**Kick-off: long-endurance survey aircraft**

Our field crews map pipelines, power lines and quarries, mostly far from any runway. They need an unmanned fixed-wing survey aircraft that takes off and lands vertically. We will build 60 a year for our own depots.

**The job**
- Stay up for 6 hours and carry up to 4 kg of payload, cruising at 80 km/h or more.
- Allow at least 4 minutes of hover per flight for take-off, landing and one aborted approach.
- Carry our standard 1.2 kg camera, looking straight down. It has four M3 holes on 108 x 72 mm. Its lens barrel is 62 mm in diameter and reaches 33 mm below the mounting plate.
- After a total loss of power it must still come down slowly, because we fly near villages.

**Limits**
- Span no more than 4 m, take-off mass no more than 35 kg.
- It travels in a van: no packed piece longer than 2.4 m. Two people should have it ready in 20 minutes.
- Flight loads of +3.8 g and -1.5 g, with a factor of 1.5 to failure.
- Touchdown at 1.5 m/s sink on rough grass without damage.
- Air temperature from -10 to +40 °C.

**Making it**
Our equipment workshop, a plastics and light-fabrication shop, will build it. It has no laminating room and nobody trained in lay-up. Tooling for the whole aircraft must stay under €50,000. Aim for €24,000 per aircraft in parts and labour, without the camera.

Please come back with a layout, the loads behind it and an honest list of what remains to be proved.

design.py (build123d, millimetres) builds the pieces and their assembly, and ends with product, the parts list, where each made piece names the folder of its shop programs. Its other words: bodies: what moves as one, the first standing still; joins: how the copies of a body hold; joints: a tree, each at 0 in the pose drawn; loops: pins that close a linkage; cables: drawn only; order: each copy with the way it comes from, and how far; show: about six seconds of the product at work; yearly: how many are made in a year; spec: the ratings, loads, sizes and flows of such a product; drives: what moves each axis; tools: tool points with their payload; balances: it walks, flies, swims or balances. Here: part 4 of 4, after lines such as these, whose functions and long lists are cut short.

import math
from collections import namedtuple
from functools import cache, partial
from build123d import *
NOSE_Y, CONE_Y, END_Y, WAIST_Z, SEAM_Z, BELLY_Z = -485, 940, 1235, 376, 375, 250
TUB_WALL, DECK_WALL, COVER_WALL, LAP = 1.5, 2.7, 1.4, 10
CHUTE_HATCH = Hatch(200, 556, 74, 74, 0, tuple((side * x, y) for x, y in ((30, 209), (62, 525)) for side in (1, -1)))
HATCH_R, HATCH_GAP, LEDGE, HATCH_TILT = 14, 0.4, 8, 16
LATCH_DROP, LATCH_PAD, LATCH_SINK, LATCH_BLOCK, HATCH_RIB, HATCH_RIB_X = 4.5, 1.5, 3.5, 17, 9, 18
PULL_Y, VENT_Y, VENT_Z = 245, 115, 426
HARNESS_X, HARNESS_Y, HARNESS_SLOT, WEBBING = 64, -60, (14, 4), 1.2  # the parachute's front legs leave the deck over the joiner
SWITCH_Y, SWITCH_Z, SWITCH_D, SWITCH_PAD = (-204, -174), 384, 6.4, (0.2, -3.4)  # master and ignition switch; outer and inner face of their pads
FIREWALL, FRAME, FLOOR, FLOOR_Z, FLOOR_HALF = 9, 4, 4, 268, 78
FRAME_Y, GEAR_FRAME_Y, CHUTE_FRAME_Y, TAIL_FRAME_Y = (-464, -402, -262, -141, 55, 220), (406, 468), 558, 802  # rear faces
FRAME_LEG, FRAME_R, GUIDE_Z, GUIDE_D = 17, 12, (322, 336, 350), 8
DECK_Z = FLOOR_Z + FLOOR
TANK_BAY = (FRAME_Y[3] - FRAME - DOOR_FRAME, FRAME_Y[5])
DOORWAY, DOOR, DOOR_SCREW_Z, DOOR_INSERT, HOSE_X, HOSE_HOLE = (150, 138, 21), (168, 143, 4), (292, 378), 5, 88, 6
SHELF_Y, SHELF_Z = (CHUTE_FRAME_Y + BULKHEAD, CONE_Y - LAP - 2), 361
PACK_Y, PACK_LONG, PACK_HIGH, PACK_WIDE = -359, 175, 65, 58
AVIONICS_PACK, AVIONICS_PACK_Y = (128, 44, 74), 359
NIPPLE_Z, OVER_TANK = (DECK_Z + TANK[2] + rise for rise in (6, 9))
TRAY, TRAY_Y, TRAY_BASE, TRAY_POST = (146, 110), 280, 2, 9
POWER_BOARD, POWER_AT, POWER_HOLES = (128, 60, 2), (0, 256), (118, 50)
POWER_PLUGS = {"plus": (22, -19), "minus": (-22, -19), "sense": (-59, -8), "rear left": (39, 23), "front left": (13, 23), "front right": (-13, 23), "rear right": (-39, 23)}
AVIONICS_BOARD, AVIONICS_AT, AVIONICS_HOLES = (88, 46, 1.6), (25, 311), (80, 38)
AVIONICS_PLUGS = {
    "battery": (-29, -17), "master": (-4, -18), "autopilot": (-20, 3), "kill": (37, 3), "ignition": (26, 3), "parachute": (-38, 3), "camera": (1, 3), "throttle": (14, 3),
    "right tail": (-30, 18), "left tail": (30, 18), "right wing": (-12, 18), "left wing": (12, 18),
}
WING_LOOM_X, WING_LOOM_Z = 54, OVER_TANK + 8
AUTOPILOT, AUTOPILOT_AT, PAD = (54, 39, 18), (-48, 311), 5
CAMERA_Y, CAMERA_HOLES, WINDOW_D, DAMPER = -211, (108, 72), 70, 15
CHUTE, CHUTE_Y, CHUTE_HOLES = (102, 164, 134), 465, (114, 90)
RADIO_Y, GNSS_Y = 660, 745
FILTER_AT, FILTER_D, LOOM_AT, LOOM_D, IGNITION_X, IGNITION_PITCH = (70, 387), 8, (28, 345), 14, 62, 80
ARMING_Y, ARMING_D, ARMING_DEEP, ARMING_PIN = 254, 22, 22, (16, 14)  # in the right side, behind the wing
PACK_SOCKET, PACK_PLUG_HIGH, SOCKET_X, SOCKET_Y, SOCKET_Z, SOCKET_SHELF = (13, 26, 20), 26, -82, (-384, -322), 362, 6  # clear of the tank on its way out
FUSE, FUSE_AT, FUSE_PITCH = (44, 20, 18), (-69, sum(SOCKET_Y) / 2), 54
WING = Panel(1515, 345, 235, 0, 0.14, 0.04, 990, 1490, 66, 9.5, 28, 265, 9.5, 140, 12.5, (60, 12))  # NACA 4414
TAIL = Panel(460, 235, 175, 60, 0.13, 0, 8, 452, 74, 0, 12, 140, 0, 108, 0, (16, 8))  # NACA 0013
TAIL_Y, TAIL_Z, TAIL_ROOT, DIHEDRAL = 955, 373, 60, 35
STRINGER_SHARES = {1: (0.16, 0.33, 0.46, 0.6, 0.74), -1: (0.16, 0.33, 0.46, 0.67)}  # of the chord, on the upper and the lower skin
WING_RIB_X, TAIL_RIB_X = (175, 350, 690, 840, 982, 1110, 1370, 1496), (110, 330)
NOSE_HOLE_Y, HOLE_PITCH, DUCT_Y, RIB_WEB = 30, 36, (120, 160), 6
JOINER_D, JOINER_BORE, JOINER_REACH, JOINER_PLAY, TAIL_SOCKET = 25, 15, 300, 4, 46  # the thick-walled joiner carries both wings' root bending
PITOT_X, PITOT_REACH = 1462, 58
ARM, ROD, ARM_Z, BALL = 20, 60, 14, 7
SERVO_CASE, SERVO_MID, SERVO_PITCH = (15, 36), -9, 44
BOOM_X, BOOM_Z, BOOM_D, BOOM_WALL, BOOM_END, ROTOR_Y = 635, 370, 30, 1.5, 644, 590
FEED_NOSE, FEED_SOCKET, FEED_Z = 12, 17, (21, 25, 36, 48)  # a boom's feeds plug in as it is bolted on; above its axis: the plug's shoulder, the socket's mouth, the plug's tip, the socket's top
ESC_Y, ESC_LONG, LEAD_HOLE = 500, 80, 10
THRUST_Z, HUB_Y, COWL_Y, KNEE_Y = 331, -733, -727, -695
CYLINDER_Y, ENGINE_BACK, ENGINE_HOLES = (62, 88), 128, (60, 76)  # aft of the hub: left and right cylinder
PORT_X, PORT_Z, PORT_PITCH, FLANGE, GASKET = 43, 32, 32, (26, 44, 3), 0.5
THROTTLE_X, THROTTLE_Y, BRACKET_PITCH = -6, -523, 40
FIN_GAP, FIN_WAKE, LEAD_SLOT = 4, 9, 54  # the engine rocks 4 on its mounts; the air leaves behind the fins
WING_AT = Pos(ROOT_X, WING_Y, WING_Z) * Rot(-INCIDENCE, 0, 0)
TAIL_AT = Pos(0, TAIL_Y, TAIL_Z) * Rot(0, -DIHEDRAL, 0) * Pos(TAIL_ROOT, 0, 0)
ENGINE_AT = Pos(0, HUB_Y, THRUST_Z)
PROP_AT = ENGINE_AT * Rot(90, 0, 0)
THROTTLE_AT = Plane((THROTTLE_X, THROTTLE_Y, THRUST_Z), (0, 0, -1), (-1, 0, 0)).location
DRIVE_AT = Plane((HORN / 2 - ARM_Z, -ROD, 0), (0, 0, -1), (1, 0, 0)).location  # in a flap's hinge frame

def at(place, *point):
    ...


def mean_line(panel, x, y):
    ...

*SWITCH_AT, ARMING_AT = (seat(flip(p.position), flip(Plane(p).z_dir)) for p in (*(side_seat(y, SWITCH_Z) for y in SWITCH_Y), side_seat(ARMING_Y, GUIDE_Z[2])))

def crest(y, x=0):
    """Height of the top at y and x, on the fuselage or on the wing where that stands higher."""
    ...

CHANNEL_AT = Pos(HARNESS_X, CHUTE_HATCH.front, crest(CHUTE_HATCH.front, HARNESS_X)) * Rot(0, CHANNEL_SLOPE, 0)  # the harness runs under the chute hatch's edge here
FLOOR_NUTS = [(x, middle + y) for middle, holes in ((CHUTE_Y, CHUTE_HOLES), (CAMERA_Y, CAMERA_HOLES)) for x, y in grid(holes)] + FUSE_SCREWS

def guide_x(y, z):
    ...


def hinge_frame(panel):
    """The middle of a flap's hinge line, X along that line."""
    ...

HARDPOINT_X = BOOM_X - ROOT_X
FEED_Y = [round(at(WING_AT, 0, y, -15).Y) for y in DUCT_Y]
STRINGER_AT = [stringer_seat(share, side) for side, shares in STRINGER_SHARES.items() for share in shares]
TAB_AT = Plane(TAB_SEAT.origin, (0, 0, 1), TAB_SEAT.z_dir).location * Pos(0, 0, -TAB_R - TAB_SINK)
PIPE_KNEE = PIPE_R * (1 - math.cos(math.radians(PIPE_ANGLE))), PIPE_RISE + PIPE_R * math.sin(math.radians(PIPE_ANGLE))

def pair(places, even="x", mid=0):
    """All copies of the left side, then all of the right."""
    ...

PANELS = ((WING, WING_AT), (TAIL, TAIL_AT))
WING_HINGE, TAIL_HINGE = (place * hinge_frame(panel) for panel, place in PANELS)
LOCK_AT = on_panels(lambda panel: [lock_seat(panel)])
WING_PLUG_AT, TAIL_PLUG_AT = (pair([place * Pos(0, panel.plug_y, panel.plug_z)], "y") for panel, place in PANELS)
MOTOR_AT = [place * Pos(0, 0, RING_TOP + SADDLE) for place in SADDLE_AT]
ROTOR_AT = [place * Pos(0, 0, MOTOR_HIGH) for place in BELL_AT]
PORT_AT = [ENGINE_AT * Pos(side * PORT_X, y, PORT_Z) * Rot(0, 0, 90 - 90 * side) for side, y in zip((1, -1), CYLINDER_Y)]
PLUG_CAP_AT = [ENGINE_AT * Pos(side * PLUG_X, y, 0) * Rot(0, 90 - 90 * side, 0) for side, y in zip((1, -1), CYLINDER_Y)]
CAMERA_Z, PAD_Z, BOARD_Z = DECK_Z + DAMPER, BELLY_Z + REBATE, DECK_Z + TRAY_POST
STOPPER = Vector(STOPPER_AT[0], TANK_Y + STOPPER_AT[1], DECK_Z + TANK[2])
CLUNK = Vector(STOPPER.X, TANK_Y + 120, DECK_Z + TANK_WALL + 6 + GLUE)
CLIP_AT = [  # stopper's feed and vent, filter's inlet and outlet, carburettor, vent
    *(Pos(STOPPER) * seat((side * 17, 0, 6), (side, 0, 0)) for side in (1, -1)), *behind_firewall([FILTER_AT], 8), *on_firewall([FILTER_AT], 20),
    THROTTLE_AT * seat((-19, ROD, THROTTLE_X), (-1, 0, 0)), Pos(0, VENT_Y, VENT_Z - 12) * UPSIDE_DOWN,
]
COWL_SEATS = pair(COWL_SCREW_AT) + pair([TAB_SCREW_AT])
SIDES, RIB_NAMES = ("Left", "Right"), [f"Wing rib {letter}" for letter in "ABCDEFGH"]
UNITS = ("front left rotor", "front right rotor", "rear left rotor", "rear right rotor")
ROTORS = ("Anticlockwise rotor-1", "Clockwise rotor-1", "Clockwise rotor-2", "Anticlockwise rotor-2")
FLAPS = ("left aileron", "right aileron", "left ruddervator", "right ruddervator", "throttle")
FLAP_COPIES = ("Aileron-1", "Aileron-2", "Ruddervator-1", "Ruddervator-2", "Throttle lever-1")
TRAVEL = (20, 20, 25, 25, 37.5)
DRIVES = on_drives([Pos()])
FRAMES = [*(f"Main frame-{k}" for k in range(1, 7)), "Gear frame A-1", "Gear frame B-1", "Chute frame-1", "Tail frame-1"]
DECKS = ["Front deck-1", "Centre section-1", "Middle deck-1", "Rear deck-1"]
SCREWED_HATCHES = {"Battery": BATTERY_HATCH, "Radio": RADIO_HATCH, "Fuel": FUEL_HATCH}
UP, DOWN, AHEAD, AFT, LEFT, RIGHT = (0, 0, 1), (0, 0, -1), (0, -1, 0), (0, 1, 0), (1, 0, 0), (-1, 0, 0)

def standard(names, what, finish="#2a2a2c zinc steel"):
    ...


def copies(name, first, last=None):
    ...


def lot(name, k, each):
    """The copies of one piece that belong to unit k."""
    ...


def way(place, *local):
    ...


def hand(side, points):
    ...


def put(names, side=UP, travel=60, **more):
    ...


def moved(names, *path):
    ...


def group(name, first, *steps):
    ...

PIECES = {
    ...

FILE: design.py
    **standard("Exhaust screw", "ISO4762 M4x12", "stainless steel"),
    **standard("Cowl screw, Controller screw", "ISO7380 M3x6"),
    **standard("Propeller bolt, Mount bolt, Rear boom bolt", "ISO4762 M5x40"),
    **standard("Spinner screw, Front boom bolt", "ISO4762 M5x60"),
    **standard("Link screw", "ISO4762 M3x10"),
    **standard("Pinch screw, Clamp screw", "ISO4762 M3x16"),
    **standard("Saddle screw, Parachute screw, Camera screw, Fuse screw, Door screw", "ISO7380 M3x8"),
    **standard("Motor screw", "ISO4762 M4x8"),
    **standard("Rotor screw", "ISO4762 M3x20", "stainless steel"),
}

BODIES = {"airframe": [], "propeller": ["Crankshaft-1", "Spinner backplate-1", "Propeller-1", "Propeller washer-1", *copies("Propeller bolt", 1, 4), "Spinner-1", "Spinner screw-1"]}
JOINTS = [{"name": "propeller", "type": "hinge", "on": "airframe", "moves": "propeller", "at": list(PROP_AT.position), "axis": AHEAD}]
MOTORS = [{"joint": "propeller", "by": ["Engine-1", "Crankshaft-1"], "rated": 4.5, "peak": 6, "speed": 6500 * 6}]
LOOPS = []
for k, name in enumerate(UNITS):
    BODIES[name] = [f"Lift bell-{k + 1}", ROTORS[k], f"Rotor plate-{k + 1}", *lot("Rotor screw", k, 4)]
    JOINTS.append({"name": name, "type": "hinge", "on": "airframe", "moves": name, "at": list(ROTOR_AT[k].position), "axis": way(ROTOR_AT[k], *(UP if k in (0, 3) else DOWN))})
    MOTORS.append({"joint": name, "by": [f"Lift stator-{k + 1}", f"Lift bell-{k + 1}"], "rated": 2.6, "peak": 4.4, "speed": 5800 * 6})
for k, (name, place) in enumerate(zip(FLAPS, DRIVES)):
    arm, link, axis = f"{name} servo", f"{name} rod", way(place, 0, 0, -1 if k in (1, 3) else 1)
    x = -ARM if k in (1, 3) else ARM
    BODIES[name] = [FLAP_COPIES[k], f"Link ball-{2 * k + 2}", f"Link screw-{2 * k + 2}", *([f"Horn-{k + 1}", *lot("Hinge tongue", k, 4)] if k < 4 else [])]
    BODIES[arm] = [f"Servo arm-{k + 1}", f"Link ball-{2 * k + 1}", f"Link screw-{2 * k + 1}"]
    BODIES[link] = [f"Pushrod-{k + 1}"]
    JOINTS += [
        {"name": name, "type": "hinge", "on": "airframe", "moves": name, "at": list(at(place, 0, ROD, ARM_Z - 3)), "axis": axis, "range": [-TRAVEL[k], TRAVEL[k]]},
        {"name": arm, "type": "hinge", "on": "airframe", "moves": arm, "at": list(at(place, 0, 0, ARM_Z - 3)), "axis": axis},
        {"name": link, "type": "hinge", "on": arm, "moves": link, "at": list(at(place, x, 0, ARM_Z + 4)), "axis": axis},
    ]
    LOOPS.append({"between": [link, name], "at": list(at(place, x, ROD, ARM_Z + 4)), "axis": axis})
    MOTORS.append({"joint": name, "by": [f"Servo-{k + 1}", f"Servo arm-{k + 1}"], "rated": 1, "peak": 2, "speed": 400})


def joined(how, first, *others):
    return [[first, other, how] for other in others]


# Wing and tail skins are bonded and cured at 50 C: below that they stand in tension on spar and stringers, 9.4 MPa at -10 C, and stay smooth in the sun
# Lock pins, root plugs and feed plugs are bonded with their panel or boom on the aircraft, which lines them up
JOINS = [
    *joined("glue", "Tub-1", "Firewall-1", *FRAMES, "Shelf-1", "Gear pad-1", "Gear pad-2", "Tail cone-1", *DECKS),
    *joined("glue", "Floor-1", "Firewall-1", *FRAMES[:-1], *copies("Chock", 1, 2), "Tray-1", *copies("Battery strap", 1, 2), "Avionics strap-1"),
    *joined("glue", "Front bulkhead-1", "Tub-1", "Floor-1", FRAMES[3], DECKS[1]),
    *joined("glue", "Rear bulkhead-1", "Tub-1", "Floor-1", FRAMES[5], DECKS[1], "Tank saddle-2", "Tank pad-2"),
    *joined("glue", "Chute bulkhead-1", "Tub-1", "Floor-1", "Chute frame-1", DECKS[2], "Shelf-1"),
    *joined("glue", "Tank door-1", "Tank saddle-1", "Tank pad-1"),
    *joined("glue", "Socket shelf-1", "Tub-1", *FRAMES[1:3], *copies("Pack socket", 1, 2)),
    *[[f"Pack plug-{n}", f"Pack socket-{n}", "press"] for n in (1, 2)],
    ["Arming socket-1", "Tub-1", "glue"],
    ["Arming plug-1", "Arming socket-1", "press"],
    *joined("glue", "Gear pad-1", *FRAMES[:2]),
    *joined("glue", "Gear pad-2", *FRAMES[6:8]),
    *[[f"Gear pad-{k + 1}", nut, "press"] for k in (0, 1) for nut in lot("Gear nut", k, 4)],
    *[[a, b, "glue"] for a, b in zip(["Firewall-1", *DECKS], [*DECKS, "Tail cone-1"])],
    ["Firewall-1", "Cowl ring-1", "glue"],
    ["Firewall-1", "Loom bush-1", "press"],
    *joined("glue", "Damping pad-1", "Tray-1", "Autopilot-1"),
    *joined("glue", "Shelf-1", "Tail frame-1", "Radio-1", "Satellite receiver-1"),
    *joined("press", "Floor-1", *copies("Tee nut", 1, len(FLOOR_NUTS))),
    *joined("press", "Front bulkhead-1", *copies("Door insert", 1, 4)),
    *[[strap, load, "tie"] for strap in copies("Battery strap", 1, 2) for load in copies("Lift battery", 1, 2)],
    ["Tank-1", "Floor-1", "rests"],
    *[[f"Hose clip-{k}", f"{name}-1", "clamp"] for k, name in enumerate(("Tank stopper", "Tank stopper", "Fuel filter", "Fuel filter", "Carburettor", "Tank vent"), 1)],
    ["Avionics strap-1", "Avionics battery-1", "tie"],
    ["Tank stopper-1", "Tank-1", "press"],
    ["Clunk-1", "Tank-1", "rests"],
    *joined("press", "Centre section-1", "Knob insert-1", *copies("Knob insert", 3, 5)),
    *joined("press", "Tail cone-1", "Knob insert-6", "Knob insert-7"),
    ["Middle deck-1", "Knob insert-2", "press"],
    ["Chute hatch-1", "Knob insert-8", "press"],
    *[[f"{name} hatch-1", f"Hatch insert-{k}", "press"] for k, name in enumerate(SCREWED_HATCHES, 1)],
    *joined("glue", "Centre section-1", "Tank vent-1", *copies("Magnet", 1, 2), *copies("Wing socket", 1, 2)),
    *joined("glue", "Tail cone-1", *copies("Tail socket", 1, 2)),
    *joined("glue", "Middle deck-1", *copies("Magnet", 3, 4)),
    *joined("glue", "Chute hatch-1", *copies("Magnet", 5, 8)),
    *[[f"Magnet-{k}", f"Magnet-{k + 4}", "magnet"] for k in range(1, 5)],
    *joined("press", "Cowl ring-1", *copies("Cowl insert", 1, 4)),
    *joined("glue", "Upper cowl-1", *copies("Cowl tab", 1, 2)),
    *joined("press", "Engine-1", *copies("Plug cap", 1, 2)),
    *[[f"Exhaust pipe-{n}", f"Exhaust flange-{n}", "weld"] for n in (1, 2)],  # TIG fillet all round
    *joined("glue", "Pitot holder-1", "Pitot-1", "Right lower wing skin-1", "Right upper wing skin-1"),
]
for n, side in enumerate(SIDES, 1):
    for kind, k, ribs in (("wing", n - 1, [*RIB_NAMES]), ("tail", n + 1, ["Tail rib A", "Tail rib B"])):
        title = kind.title()
        on_spar = [f"{name}-{n}" for name in (f"{title} root rib", *ribs)] + [f"{side} hardpoint-1"] * (kind == "wing")
        others = [f"{title} servo rib-{n}", f"{title} rear spar-{n}", f"{side} wing tip-1" if kind == "wing" else f"Tail tip rib-{n}"]
        upper, lower = f"{side} upper {kind} skin-1", f"{side} lower {kind} skin-1"
        JOINS += joined("glue", f"{title} spar-{n}", *on_spar) + joined("glue", upper, lower, *on_spar, *others) + joined("glue", lower, *on_spar, *others, f"{side} {kind} servo cover-1")
        JOINS += joined("glue", f"{title} nose strip-{n}", upper, lower) + [[f"{title} plug-{n}", f"Box end-{n}" if kind == "wing" else f"Tail root rib-{n}", "glue"]]
        JOINS += joined("glue", f"{title} root rib-{n}", f"Lock pin-{k + 1}") + joined("glue", f"{title} rear spar-{n}", f"{title} servo rib-{n}", *lot("Hinge fork", k, 4))
        JOINS += joined("glue", FLAP_COPIES[k], f"Horn-{k + 1}", *lot("Hinge tongue", k, 4))
    JOINS += [*joined("glue", f"Spar plug-{n}", f"Wing spar-{n}", f"Joiner buffer-{n}"), *joined("glue", f"{side} hardpoint-1", *lot("Front pillar", n - 1, 2), *lot("Rear pillar", n - 1, 2), *lot("Feed socket", n - 1, 2))]
    JOINS += joined("glue", f"Torque box-{n}", f"{side} hardpoint-1", *(f"{name}-{n}" for name in ("Box end", "Wing root rib", *RIB_NAMES[:2])))
    JOINS += joined("glue", f"Edge strip-{n}", f"{side} upper wing skin-1", f"{side} lower wing skin-1")
    JOINS += joined("glue", f"Boom-{n}", *lot("Feed plug", n - 1, 2))
    JOINS += [[pin, collar, "glue"] for pin, collar in zip(lot("Clock pin", n - 1, 3), (f"Motor ring-{2 * n}", f"Boom clamp-{2 * n}", f"Motor ring-{2 * n + 4}"))]
    JOINS += joined("clamp", f"Boom-{n}", *lot("Boom clamp", n - 1, 2), *lot("Clamp cap", n - 1, 2), *lot("Motor ring", n - 1, 2), *lot("Motor ring", n + 1, 2))
    JOINS += joined("press", f"Boom-{n}", f"Cap ring-{n}", f"Cap ring-{n + 2}", f"Motor bush-{n}", f"Motor bush-{n + 2}")
    JOINS += [[f"Boom cap-{n}", f"Cap ring-{n}", "press"], [f"Boom plug-{n}", f"Cap ring-{n + 2}", "press"]]
    for k, stringer in enumerate(lot("Stringer", n - 1, len(STRINGER_AT))):
        JOINS += joined("glue", stringer, f"{side} {'upper' if k < len(STRINGER_SHARES[1]) else 'lower'} wing skin-1", f"{side} hardpoint-1", *(f"{name}-{n}" for name in RIB_NAMES[:5]))


def linkage_steps(k):
    out = way(DRIVES[k], 0, 0, 1)
    return [put([f"Pushrod-{k + 1}", *lot("Link ball", k, 2)], out, 12), put(lot("Link screw", k, 2), out, 14)]


def servo_steps(k):
    out = way(DRIVES[k], 0, 0, 1)
    return [put([f"Servo-{k + 1}", f"Servo arm-{k + 1}"], out, 40), put(lot("Servo screw", k, 2), out, 20)]


def panel_steps(k):
    """One wing or tail panel, built aside: ribs on the spar, into the lower skin, closed, hinged and linked."""
    n, wing = k % 2 + 1, k < 2
    side, title, kind = SIDES[n - 1], "Wing" if wing else "Tail", "wing" if wing else "tail"
    panel, place = PANELS[k // 2]
    out, inward, up, down, aft, behind = (list(v) for v in hand(3 - 2 * n, [*(way(place, *v) for v in (LEFT, RIGHT, UP, DOWN, AFT)), way(place * hinge_frame(panel), *AFT)]))
    ribs = [f"{name}-{n}" for name in (RIB_NAMES if wing else ("Tail rib A", "Tail rib B"))]
    root = [put([f"Lock pin-{k + 1}", f"Torque box-{n}" if wing else f"Tail plug-{n}"], out, 40)]
    steps = []
    if wing:
        ribs.insert(2, f"@{side} hardpoint")
        steps = [group(f"{side} hardpoint", f"{side} hardpoint-1", put(lot("Feed socket", k, 2), UP, 40)), group(f"{side} box end", f"Box end-{n}", put(f"Wing plug-{n}", out, 30))]
        steps.append(group(f"{side} spar plug", f"Spar plug-{n}", put(f"Joiner buffer-{n}", inward, 10)))
        root.append(put(f"@{side} box end", inward, 40))
    steps += [
        group(f"{side} {kind} root", f"{title} root rib-{n}", *root),
        group(f"{side} {kind} servo", f"{title} servo rib-{n}", *servo_steps(k)),
        group(f"{side} {kind} flap", FLAP_COPIES[k], put(f"Horn-{k + 1}", down, 20), put([*lot("Hinge tongue", k, 4), *lot("Hinge fork", k, 4)], [-v for v in behind], 30)),
    ]
    body = [put(f"@{side} spar plug", inward, JOINER_REACH + 20)] if wing else []
    body += [put(f"@{side} {kind} root", inward, 80), *[put(name, out, panel.length) for name in ribs], put(f"{title} rear spar-{n}", aft, 100)]
    if wing:
        body += [put(name, hand(3 - 2 * n, [way(place * spot, *UP)])[0], 12) for name, spot in zip(lot("Stringer", k, len(STRINGER_AT)), STRINGER_AT)]
    body += [put(f"{title} nose strip-{n}", [-v for v in aft], 20), put(f"{side} lower {kind} skin-1", down, 40), put(f"@{side} {kind} servo", up, 60)]
    if k == 1:
        steps.append(group("pitot", "Pitot holder-1", put("Pitot-1", aft, 100)))
        body.append(put("@pitot", up, 50))
    body.append(put(f"Edge strip-{n}" if wing else f"Tail tip rib-{n}", up, 40))
    body += [put(f"{side} upper {kind} skin-1", up, 60), put(f"{side} {kind} servo cover-1", down, 30), put(f"@{side} {kind} flap", behind, 40), *linkage_steps(k)]
    if wing:
        body += [put(f"{side} wing tip-1", out, 30), put([*lot("Front pillar", k, 2), *lot("Rear pillar", k, 2)])]
    return [*steps, group(f"{side} {kind}", f"{title} spar-{n}", *body)]


def boom_steps(n):
    """One boom with both lift units, built aside."""
    out, steps, collars, units = (LEFT, RIGHT)[n - 1], [], [], []
    for k, end, cap in ((n - 1, AHEAD, f"Boom cap-{n}"), (n + 1, AFT, f"Boom plug-{n}")):
        steps.append(group(f"lift unit {k + 1}", f"Motor saddle-{k + 1}", put([f"Lift stator-{k + 1}", f"Lift bell-{k + 1}"], way(MOTOR_AT[k], *UP)), put(lot("Motor screw", k, 4), way(MOTOR_AT[k], *DOWN), 40)))
        steps.append(group(f"boom end {k + 1}", cap, put(f"Cap ring-{k + 1}", [-v for v in end], 15)))
        collars += [put(f"Speed controller-{k + 1}", end, 220), put(lot("Motor ring", k, 2), end, 100), put(f"Motor bush-{k + 1}", UP, 20)]
        units += [put(f"@lift unit {k + 1}"), put(lot("Saddle screw", k, 4)[::2], out, 20), put(lot("Saddle screw", k, 4)[1::2], [-v for v in out], 20), put(f"@boom end {k + 1}", end, 30)]
    pinch = [*lot("Pinch screw", n - 1, 2), *lot("Pinch screw", n + 1, 2)]
    clamps = [put(lot("Boom clamp", n - 1, 2), UP, 30), put(lot("Clamp cap", n - 1, 2), DOWN, 30), put(lot("Clamp screw", n - 1, 8), DOWN, 30)]
    screws = [put([f"Controller screw-{n}", f"Controller screw-{n + 2}"], DOWN, 20), put(pinch, out, 30)]
    return [*steps, group(f"boom {n}", f"Boom-{n}", *collars, *clamps, put([*lot("Clock pin", n - 1, 3), *lot("Feed plug", n - 1, 2)], UP, 20), *units, *screws)]


def hatch_steps(k, name, hatch):
    """The tongue goes under the ledge, then the hatch swings down."""
    y = hatch.rear if hatch.tongue > 0 else hatch.front
    swing = {"turn": {"at": [0, y, crest(y)], "axis": LEFT, "angle": -HATCH_TILT * hatch.tongue}, "path": [[0, -(LEDGE + 5) * hatch.tongue, 0], [0, 0, 60]]}
    return [group(f"{name} hatch", f"{name} hatch-1", put(f"Hatch insert-{k}", UP, 10)), {"put": [f"@{name} hatch"], **swing}]


def driven(name, number, place, travel=20):
    return put(f"{name}-{number}", way(place, 0, 0, 1), travel)


def lock_steps(k):
    return [driven("Wave washer", k + 4, LOCK_AT[k]), driven("Lock knob", k + 1, LOCK_AT[k])]


def clip_step(k):
    return driven("Hose clip", k, CLIP_AT[k - 1], 10)


ORDER = [
    {"put": ["Tub-1"]},
    put(FRAMES, UP, 150), put(copies("Gear pad", 1, 2), UP, 150), put(copies("Gear nut", 1, 8), UP, 150), put(copies("Bow", 1, 2), DOWN), put(copies("Bow bolt", 1, 8), DOWN, 30),
    group("engine", ["Engine-1", "Crankshaft-1"], put("Plug cap-1", LEFT, 30), put("Plug cap-2", RIGHT, 30), put(["Carburettor-1", "Throttle lever-1"], AFT), put(copies("Carburettor screw", 1, 2), AFT), clip_step(5)),
    group("throttle servo", "Throttle bracket-1", *servo_steps(4)),
    group("cowl ring", "Cowl ring-1", *[driven("Cowl insert", k + 1, place) for k, place in enumerate(COWL_SEATS[:4])]),
    group("firewall", "Firewall-1", put(["@cowl ring"], AHEAD, 30), put("@throttle servo", AHEAD), put(["Ignition-1", "Fuel filter-1", "Loom bush-1"], AHEAD), put(copies("Firewall screw", 1, 4), AHEAD),
          put(copies("Isolator", 1, 4), AHEAD), put([*copies("Isolator", 5, 8), "Filter nut-1"], AFT, 30), put(copies("Washer", 5, 8), AFT, 30), put(copies("Mount bolt", 1, 4), AFT, 50),
          put(copies("Washer", 1, 4), AHEAD), put(copies("Standoff", 1, 4), AHEAD), clip_step(3), clip_step(4)),

    group("floor", "Floor-1", put([*copies("Chock", 1, 2), "Tray-1", "Main fuse-1"]), put(copies("Tee nut", 1, len(FLOOR_NUTS)), DOWN, 20), put(["Power board-1", "Avionics board-1", "Damping pad-1"]),
          put(["Autopilot-1", *copies("Board screw", 1, 8), *copies("Fuse screw", 1, 2)])),
    group("front bulkhead", "Front bulkhead-1", put(copies("Door insert", 1, 4), AFT, 20)),
    group("rear bulkhead", "Rear bulkhead-1", put(["Tank saddle-2", "Tank pad-2"], AHEAD, 20)),
    group("tank door", "Tank door-1", put(["Tank saddle-1", "Tank pad-1"], AFT, 20)),
    group("socket shelf", "Socket shelf-1", put(copies("Pack socket", 1, 2), UP, 40)),
    put("@floor", UP, 160), put("Tank-1", UP, 160), *[put(name, UP, 160) for name in ("@front bulkhead", "@rear bulkhead", "Chute bulkhead-1")], put("Shelf-1", UP, 80),
    moved("@tank door", (0, -20, 0), (0, 0, 160)), put(copies("Door screw", 1, 4), AHEAD, 20), put("@socket shelf"), driven("Arming socket", 1, ARMING_AT, 30),
    group("tail cone", "Tail cone-1", *[step for k in (0, 1) for step in (driven("Knob insert", k + 6, LOCK_AT[k + 2]), put(f"Tail socket-{k + 1}", way(TAIL_PLUG_AT[k], *LEFT), 30))]),
    group("centre section", "Centre section-1", put(["Knob insert-1", "Knob insert-3", "Tank vent-1", *copies("Magnet", 1, 2)], UP, 30), clip_step(6), put(copies("Knob insert", 4, 5), way(WING_AT, *UP), 20), put("Wing socket-1", LEFT, 30), put("Wing socket-2", RIGHT, 30)),
    put("@tail cone", UP, 100), put("@centre section"), put("Middle deck-1"), put(["Knob insert-2", *copies("Magnet", 3, 4)], UP, 20), put("Rear deck-1"), put("Front deck-1"), put("@firewall", AHEAD, 40),
    group("stopper", "Tank stopper-1", clip_step(1), clip_step(2)), moved("Clunk-1", (0, STOPPER.Y - CLUNK.Y, 0), (0, 0, 180)), put("@stopper", UP, 80),
    moved(copies("Switch", 1, 2), way(SWITCH_AT[0], 0, 0, -55), (0, 0, 80)), put(copies("Switch nut", 1, 2), way(SWITCH_AT[0], *UP), 30),
    put("@engine", AHEAD), put(copies("Engine screw", 1, 4), AHEAD, 140), *linkage_steps(4),
    group("upper cowl", "Upper cowl-1", *[put(f"Cowl tab-{n}", way(place, *DOWN), 10) for n, place in enumerate(pair([TAB_AT], "y"), 1)]),
    put("@upper cowl", UP, 100), put("Lower cowl-1", DOWN, 140), *[driven("Cowl screw", k + 1, place) for k, place in enumerate(COWL_SEATS)],
    put(copies("Exhaust gasket", 1, 2)), *[step for n in (1, 2) for step in (group(f"exhaust {n}", f"Exhaust flange-{n}", put(f"Exhaust pipe-{n}", UP, 20)), put(f"@exhaust {n}"))], put(copies("Wave washer", 9, 12), UP, 120), put(copies("Exhaust screw", 1, 4), UP, 120),
    *[step for k in (2, 3) for step in (*panel_steps(k), put(f"@{SIDES[k - 2]} tail", way(TAIL_PLUG_AT[k - 2], *LEFT), 70), *lock_steps(k))],
    put("Joiner-1", LEFT, 560),
    *[step for k in (0, 1) for step in (*panel_steps(k), put(f"@{SIDES[k]} wing", (LEFT, RIGHT)[k], JOINER_REACH + 20), *lock_steps(k))],
    *[step for n in (1, 2) for step in (*boom_steps(n), put(f"@boom {n}", DOWN, 80))],
    put([*copies("Washer strip", 1, 2), *copies("Boom washer", 1, 4)], UP, 20), put([*copies("Front boom bolt", 1, 4), *copies("Rear boom bolt", 1, 4)], UP, 70),
    put("Avionics battery-1", UP, 170), *[put(name, UP, 170) for name in copies("Lift battery", 1, 2)], {"put": [*copies("Battery strap", 1, 2), "Avionics strap-1"], "in_place": "tied"},
    moved(copies("Pack plug", 1, 2), (0, 0, 11), (30, 0, 0), (0, 0, 60)),
    put(copies("Camera damper", 1, 4), UP, 170), put("Camera-1", UP, 190), put(copies("Camera screw", 1, 4), UP, 150), put("Parachute-1", UP, 170), put(copies("Parachute screw", 1, 4), UP, 170), put(["Radio-1", "Satellite receiver-1"], UP, 90),
    group("chute hatch", "Chute hatch-1", put([*copies("Magnet", 5, 8), "Knob insert-8"], DOWN, 10), put("Wave washer-3", UP, 10), put("Hatch knob-3", UP, 20)), put("@chute hatch"),
    *[step for k, (name, hatch) in enumerate(SCREWED_HATCHES.items(), 1) for step in hatch_steps(k, name, hatch)],
    put([*copies("Wave washer", 1, 2), "Wave washer-8"], UP, 20), put([*copies("Hatch knob", 1, 2), "Hatch screw-1"], UP, 20),
    *[put(names, way(ROTOR_AT[k], *UP), 30) for k in range(4) for names in (ROTORS[k], f"Rotor plate-{k + 1}", lot("Rotor screw", k, 4))],
    *[put(names, AHEAD) for names in ("Spinner backplate-1", "Propeller-1", "Propeller washer-1", copies("Propeller bolt", 1, 4), "Spinner-1")], put("Spinner screw-1", AHEAD, 80),
    driven("Arming plug", 1, ARMING_AT, 30),
]


def lead(d, finish, *corners):
    """A cable on the airframe: straight runs between corners, bent at a little over three diameters."""
    points = [Vector(c) for c in corners]
    through = [(points[0], points[1] - points[0])]
    for a, b, c in zip(points, points[1:], points[2:]):
        u, v = (b - a).normalized(), (c - b).normalized()
        cut = max(3.15 * d * math.tan(math.radians(u.get_angle(v)) / 2), 2)
        through += [(p, w) for p, w in ((b - u * cut, u), (b + v * cut, v)) if (p - through[-1][0]).length > 1]
    through.append((points[-1], points[-1] - points[-2]))
    return {"d": d, "finish": finish, "through": [["airframe", [round(v, 1) for v in p], [round(v, 3) for v in w.normalized()]] for p, w in through]}


def rising(centre, plug, z):
    """From a socket of a board straight up to z."""
    return [(centre[0] + plug[0], centre[1] + plug[1], height) for height in (BOARD_Z + 2, z)]


def through_frames(side, z, frames, dz=0):
    """Through the guide holes at z, in the order of the frames: forward from the tray, or aft."""
    ends = (-FRAME - 8, 12) if frames[0] > TRAY_Y else (12, -FRAME - 18)
    return hand(side, [(guide_x(y, z), y + dy, z + dz) for y in frames for dy in ends])


def guided(start, side, z, frames, dz=0):
    """From a socket up to a row of guide holes, out to the side, and through the frames."""
    y = TRAY_Y + (50 if frames[0] > TRAY_Y else 10)
    return [*start(z + dz), (side * 78, y, z + dz), *through_frames(side, z, frames, dz)]


from_power = lambda plug: partial(rising, POWER_AT, POWER_PLUGS[plug])
from_avionics = lambda plug: partial(rising, AVIONICS_AT, AVIONICS_PLUGS[plug])
from_autopilot = lambda dx, dy: lambda z: [(AUTOPILOT_AT[0] + dx, AUTOPILOT_AT[1] + dy, height) for height in (DECK_Z + TRAY_BASE + PAD + AUTOPILOT[2], z)]
in_wing = lambda x, y: at(WING_AT, x, y, mean_line(WING, x, y))
in_box = lambda x, y: at(WING_AT, x, y, WING.plug_z)
from_socket = lambda y, z: [(SOCKET_X, y + PACK_SOCKET[1] / 2, SOCKET_Z - PACK_SOCKET[2] + 5), (-guide_x(y, z), y + 42, z)]
POWER, SIGNAL, HOSE, BRAID, HARNESS = "black rubber", "#d86a18 plastic", "#d8c830 plastic", "#8c8c88 steel", "#c3c6d0 fabric"
ON_FRAMES, PACK_TOP, PLUG_Z, CHUTE_FRONT = SEAM_Z - LAP + 3, DECK_Z + PACK_HIGH, SOCKET_Z + PACK_PLUG_HIGH - 7, CHUTE_Y - CHUTE[1] / 2
(LOOM_X, LOOM_Z), (LOW, HIGH, TOP), BEHIND_WALL = LOOM_AT, GUIDE_Z, NOSE_Y + FIREWALL
FORWARD_FRAMES, AFT_FRAMES, UNDER_SPAR = FRAME_Y[:0:-1], (*GEAR_FRAME_Y, CHUTE_FRAME_Y), WING_RIB_X[5] + 25

# Supply rails. PTFE aircraft wire, several cores to a sleeve: the main leads run through the frames on the right, the fuel hose along the left.
#   44.4 V, 100 A in hover, 224 A peak: each lift battery plugs into its socket, and the 150 A fuse links the two in series. 6 AWG runs on, the plus
#     lead through the outside arming plug, to the 250 A terminals of the power board. The packs give 4.6 minutes of hover and come out for charging.
#     Each lift motor: shunt, 60 A fuse, XT60 socket, 12 AWG pair through root connector and feed plug to its 80 A controller, and three phases on from there.
#     Its throttle signal joins that sleeve at the root connector.
#   7.4 V, 3.9 A mean, 18 A with all five servos stalled: avionics battery, 20 A fuse and a transistor on the avionics board, which stays on if the outside
#     master switch or its lead breaks. Each servo (4 A), the camera (2 A), the converter (3 A) and the ignition (2 A) has a fuse of its own; the ignition
#     also passes the second outside switch and a transistor that the autopilot must hold on. It lasts 6.3 hours.
#   5 V, twice: 3 A from the avionics board and 1.5 A from the lift batteries on the power board, each to one supply input of the autopilot, and through it
#     to radio and satellite receiver. Without the 7.4 V rail the aircraft lands on its rotors. The airspeed sensor has a 0.5 A fuse.
#   The parachute release has its own cell: it fires on the autopilot's signal, or by itself in a fall.
#   Inputs: lift voltage and current from the power board, avionics voltage from the avionics board; the Hall sensor to the ignition; each servo's potentiometer.
#   Stop: the master switch cuts ignition and servos, and the arming plug the four lift motors.
CABLES = [
    *[lead(7, finish, (SOCKET_X + PACK_SOCKET[0] / 2, y + dy, PLUG_Z), (x, y + dy, PLUG_Z), (x, y + dy, PACK_TOP))
      for x, y in zip((PACK_WIDE / 2, -PACK_WIDE / 2), SOCKET_Y) for finish, dy in ((POWER, -6), ("red rubber", 6))],
    *[lead(7, finish, (SOCKET_X, y - end * 6, SOCKET_Z - PACK_SOCKET[2]), (FUSE_AT[0], FUSE_AT[1] + end * 15, DECK_Z + FUSE[2])) for finish, y, end in zip(("red rubber", POWER), SOCKET_Y, (-1, 1))],
    lead(7, POWER, *from_socket(SOCKET_Y[0], HIGH), (-guide_x(FRAME_Y[5], HIGH), FRAME_Y[5] + 30, HIGH), *from_power("minus")(HIGH)[::-1]),
    lead(7, "red rubber", *from_socket(SOCKET_Y[1], TOP), (-guide_x(FRAME_Y[5], TOP), ARMING_Y - ARMING_D / 2, TOP)),
    lead(7, "red rubber", at(ARMING_AT, 0, 0, -ARMING_DEEP), *from_power("plus")(TOP)[::-1]),
    lead(4, POWER, (AVIONICS_AT[0] + AVIONICS_PLUGS["battery"][0], AVIONICS_PACK_Y - AVIONICS_PACK[1] / 2, 342), *from_avionics("battery")(342)[::-1]),
    lead(4, SIGNAL, *from_power("sense")(314), *from_autopilot(-11, -12)(314)[::-1]),
    lead(4, SIGNAL, *from_avionics("autopilot")(314), *from_autopilot(18, 3)(314)[::-1]),
    *[lead(d, POWER, *guided(from_avionics(plug), -1, LOW, FORWARD_FRAMES[:3], dz), (-68, place.position.Y - 8, HIGH), (-68, place.position.Y, SWITCH_Z), at(place, 0, 0, SWITCH_PAD[1] - 15))
      for plug, d, dz, place in zip(("master", "kill"), (4, 3), (-1.9, 2.3), SWITCH_AT)],
    *[lead(d, finish, *guided(from_avionics(plug), 1, HIGH, FORWARD_FRAMES, dz), (78, BEHIND_WALL + 19, LOOM_Z + dz), (LOOM_X + dz, BEHIND_WALL + 19, LOOM_Z + dz), (LOOM_X + dz, y, LOOM_Z + dz), end)
      for plug, d, finish, dz, y, end in (("throttle", 4, SIGNAL, -1.9, THROTTLE_Y - SERVO_MID, at(THROTTLE_AT, -5, SERVO_MID, -20)), ("ignition", 3, POWER, 2.3, NOSE_Y - 12, (IGNITION_X - 19, NOSE_Y - 12, LOOM_Z + 2.3)))],
    lead(5, BRAID, at(PLUG_CAP_AT[0], 17, 24, 0), at(PLUG_CAP_AT[0], 17, LEAD_SLOT, 0), (IGNITION_X + 6, HUB_Y + CYLINDER_Y[0] + LEAD_SLOT, THRUST_Z), (IGNITION_X + 6, NOSE_Y - 22, THRUST_Z)),
    lead(5, BRAID, at(PLUG_CAP_AT[1], 17, 24, 0), at(PLUG_CAP_AT[1], 17, LEAD_SLOT, 0), (-IGNITION_X, HUB_Y + CYLINDER_Y[1] + LEAD_SLOT, THRUST_Z), (-IGNITION_X, THROTTLE_Y - 24, THRUST_Z + 21), (IGNITION_X - 6, THROTTLE_Y - 24, THRUST_Z + 21), (IGNITION_X - 6, NOSE_Y - 22, THRUST_Z + 21)),
    lead(2.5, POWER, at(ENGINE_AT, 0, 26, 25), at(ENGINE_AT, 0, 26, 38), at(ENGINE_AT, 12, 60, 38), at(ENGINE_AT, 12, 160, 38), at(ENGINE_AT, 12, 175, 52), (IGNITION_X - 10, NOSE_Y - 50, THRUST_Z + 52), (IGNITION_X - 10, NOSE_Y - 36, THRUST_Z + 29), (IGNITION_X - 10, NOSE_Y - 22, THRUST_Z + 29)),
    lead(3, SIGNAL, *guided(from_avionics("camera"), 1, LOW, FORWARD_FRAMES[:3]), (80, CAMERA_Y, LOW), (44, CAMERA_Y, LOW)),
    lead(3, POWER, *guided(from_avionics("parachute"), -1, HIGH, AFT_FRAMES[:1]), (-80, CHUTE_Y - 25, HIGH), (-CHUTE[0] / 2, CHUTE_Y - 25, HIGH)),
    lead(3, SIGNAL, *guided(from_autopilot(-10, 8), 1, HIGH, AFT_FRAMES, -1.7), (-50, RADIO_Y + 35, HIGH - 2), (-50, RADIO_Y + 35, SHELF_Z + 12), (-24, RADIO_Y + 20, SHELF_Z + 12)),
    lead(3, POWER, *guided(from_autopilot(5, 8), 1, HIGH, AFT_FRAMES, 1.7), (50, RADIO_Y + 35, HIGH + 2), (50, RADIO_Y + 35, SHELF_Z + 11), (18, GNSS_Y - 26, SHELF_Z + 11)),
    lead(3, SIGNAL, *hand(-1, [at(WING_AT, PITOT_X, 32, 0), at(WING_AT, PITOT_X, 44, 0), in_wing(WING_RIB_X[6] + 40, NOSE_HOLE_Y), in_wing(UNDER_SPAR, NOSE_HOLE_Y),
                               *(at(WING_AT, UNDER_SPAR, WING.spar_y + dy, WING.spar_z - WING.spar_d / 2 - 1.9) for dy in (-14, 12)),
                               in_wing(UNDER_SPAR, WING.plug_y - 2.5), *(in_box(x, WING.plug_y - 2.5) for x in (HARDPOINT_X + 40, 16))])),
    lead(5, HOSE, STOPPER - Vector(0, 0, 18), (STOPPER.X, STOPPER.Y, CLUNK.Z), CLUNK - Vector(0, 9, 0)),
    lead(5, HOSE, STOPPER + Vector(22, 0, 6), (HOSE_X, STOPPER.Y, NIPPLE_Z), (HOSE_X, TANK_BAY[0] - 15, NIPPLE_Z), (HOSE_X, CAMERA_Y, ON_FRAMES), (HOSE_X, FRAME_Y[1] + 8, ON_FRAMES), (FILTER_AT[0], NOSE_Y + 45, FILTER_AT[1]), (FILTER_AT[0], NOSE_Y + 23, FILTER_AT[1])),
    lead(5, HOSE, (FILTER_AT[0], NOSE_Y - 26, FILTER_AT[1]), (FILTER_AT[0], NOSE_Y - 45, FILTER_AT[1] + 2), (0, THROTTLE_Y - ROD, FILTER_AT[1] + 2), (0, THROTTLE_Y - ROD, THRUST_Z + 25)),
    lead(5, HOSE, STOPPER + Vector(-22, 0, 6), STOPPER + Vector(-42, 0, 6), (0, VENT_Y, NIPPLE_Z), (0, VENT_Y, VENT_Z - 17)),
    # The harness's rear leg, and the tether that keeps the chute hatch on the canopy's bag
    lead(WEBBING, HARNESS, (0, CHUTE_Y + CHUTE[1] / 2, TOP), (0, SHELF_Y[0], TOP)),
    lead(1.5, HARNESS, (HATCH_RIB_X, CHUTE_FRONT - 30, crest(CHUTE_FRONT) - HATCH_RIB), (HATCH_RIB_X, CHUTE_FRONT - 30, ON_FRAMES), (HATCH_RIB_X, CHUTE_FRONT, ON_FRAMES)),
]
for side, name in ((1, "left"), (-1, "right")):
    # A front leg of the harness, 12 mm webbing: hitched round the joiner's sleeve and taped to the outside of the deck, from which the canopy peels it.
    # The three legs meet 1 m above the centre of gravity, so the aircraft comes down level on its bows
    on_deck = [(HARNESS_X, y, crest(y, HARNESS_X) + WEBBING) for y in range(HARNESS_Y, CHUTE_HATCH.front - LEDGE, 25)]
    in_channel = [at(CHANNEL_AT, 0, y, -COVER_WALL - WEBBING / 2 - 0.2) for y in (-3, 32)]
    CABLES.append(lead(WEBBING, HARNESS, *hand(side, [(HARNESS_X, HARNESS_Y, at(WING_AT, 0, WING.spar_y, WING.spar_z + JOINER_D / 2 + 3).Z), *on_deck, *in_channel, (35, CHUTE_FRONT, OVER_TANK)])))
    to_socket = lambda lane, socket: hand(side, [(lane, VENT_Y, OVER_TANK), (lane, socket.Y + 42, OVER_TANK), (lane, socket.Y, socket.Z), socket])
    for end, y, feed_y, lane, way_y in zip(("front", "rear"), DUCT_Y, FEED_Y, (46, 62), (-1, 1)):
        riser = from_power(f"{end} {name}")(OVER_TANK)
        CABLES += [
            lead(7, POWER, *riser, (riser[0][0], TANK_BAY[1] - 15, OVER_TANK), *to_socket(lane, in_box(-16, y))),
            lead(7, POWER, *hand(side, [in_box(16, y), in_box(HARDPOINT_X - FEED_SOCKET / 2, y)])),
            lead(7, POWER, *hand(side, [(BOOM_X, feed_y, BOOM_Z + BOOM_D / 2 - 2), (BOOM_X, feed_y, BOOM_Z - 9.5), (BOOM_X, feed_y + way_y * 120, BOOM_Z - 9.5), (BOOM_X, way_y * (ESC_Y - ESC_LONG / 2), BOOM_Z - 4)])),
            lead(5.5, POWER, *hand(side, [*((BOOM_X, way_y * y, BOOM_Z - 5) for y in (ESC_Y + ESC_LONG / 2, ROTOR_Y)), at(MOTOR_AT[way_y + 1], 0, 0, 4)])),
        ]
    wing_servo, tail_servo = WING_HINGE * DRIVE_AT, TAIL_HINGE * DRIVE_AT
    CABLES += [
        lead(4, SIGNAL, *from_avionics(f"{name} wing")(WING_LOOM_Z), *((side * WING_LOOM_X, TANK_BAY[1] + dy, WING_LOOM_Z) for dy in (15, -15)), *to_socket(WING_LOOM_X, in_box(-16, WING.plug_y))),
        lead(4, SIGNAL, *hand(side, [*(in_box(x, WING.plug_y + 2) for x in (16, HARDPOINT_X + 40)), in_wing(WING_RIB_X[5] + 20, WING.plug_y + 2), at(wing_servo, 0, SERVO_MID, -40), at(wing_servo, 0, SERVO_MID, -20)])),
        lead(4, SIGNAL, *guided(from_avionics(f"{name} tail"), side, LOW, AFT_FRAMES), *hand(side, [(30, TAIL_FRAME_Y - 40, LOW + 12), (8, CONE_Y, TAIL_Z - 16), (5, TAIL_Y + TAIL.spar_y + 16, TAIL_Z - 16), at(TAIL_AT, -50, TAIL.plug_y, 0), at(TAIL_AT, -16, TAIL.plug_y, 0)])),
        lead(4, SIGNAL, *hand(side, [at(TAIL_AT, 16, TAIL.plug_y, 0), at(TAIL_AT, TAIL_RIB_X[0] + 20, TAIL.plug_y, 0), at(tail_servo, 0, SERVO_MID, -40), at(tail_servo, 0, SERVO_MID, -20)])),
    ]


product = {
    "name": "Hybrid VTOL survey drone",
    "yearly": 60,
    "pieces": PIECES,
    "bodies": BODIES,
    "joins": JOINS,
    "joints": JOINTS,
    "loops": LOOPS,
    "drives": MOTORS,
    # With 1.2 kg of cables it takes off at 29.2 kg, with the full tank and this camera, or with the full payload and 1.1 kg of petrol: these shells weigh more than laminate
    "tools": [{"on": "Camera-1", "at": [0, CAMERA_Y, CAMERA_Z], "payload_kg": 4}],
    "balances": True,  # it flies; at rest it stands on its two bows
    "cables": CABLES,
    "order": ORDER,
    "show": [
        {"move": {"left aileron": 20, "right aileron": -20, "left ruddervator": 25, "right ruddervator": 25, "throttle": -37}, "seconds": 0.8},
        {"move": {"left aileron": -20, "right aileron": 20, "left ruddervator": -25, "right ruddervator": -25, "propeller": 360}, "seconds": 1},
        {"move": {**dict.fromkeys(UNITS, 1440), "left aileron": 0, "right aileron": 0, "left ruddervator": 0, "right ruddervator": 0, "propeller": 900}, "seconds": 2, "steady": True},
        {"move": {**dict.fromkeys(UNITS, 2160), "throttle": 37, "propeller": 1980, "left ruddervator": 12, "right ruddervator": -12}, "seconds": 1.2, "steady": True},
        {"move": {"propeller": 3240, "left aileron": 15, "right aileron": -15, "left ruddervator": 0, "right ruddervator": 0}, "seconds": 1.2, "steady": True},
    ],
    "spec": {
        "size": [3600, None, None],
        "grams": 21300,
        "volts": 44.4,
        "hot": {"Engine-1": 150, "Exhaust pipe-1": 300, "Exhaust pipe-2": 300},
        "flows": [{"of": "exhaust gas", "bar": 0.1, "in": list(at(port, 0, 0, -8)), "out": list(at(port, PIPE_KNEE[0], 0, GASKET + PIPE_KNEE[1])), "bore": 15} for port in PORT_AT],  # petrol runs in the hoses among the cables
        "loads": [  # peak thrust of each rotor and of the propeller
            *[{"on": f"Lift stator-{k}", "newtons": 120, "way": UP} for k in range(1, 5)],
            {"on": "Engine-1", "newtons": 130, "way": AHEAD},
        ],
    },
}
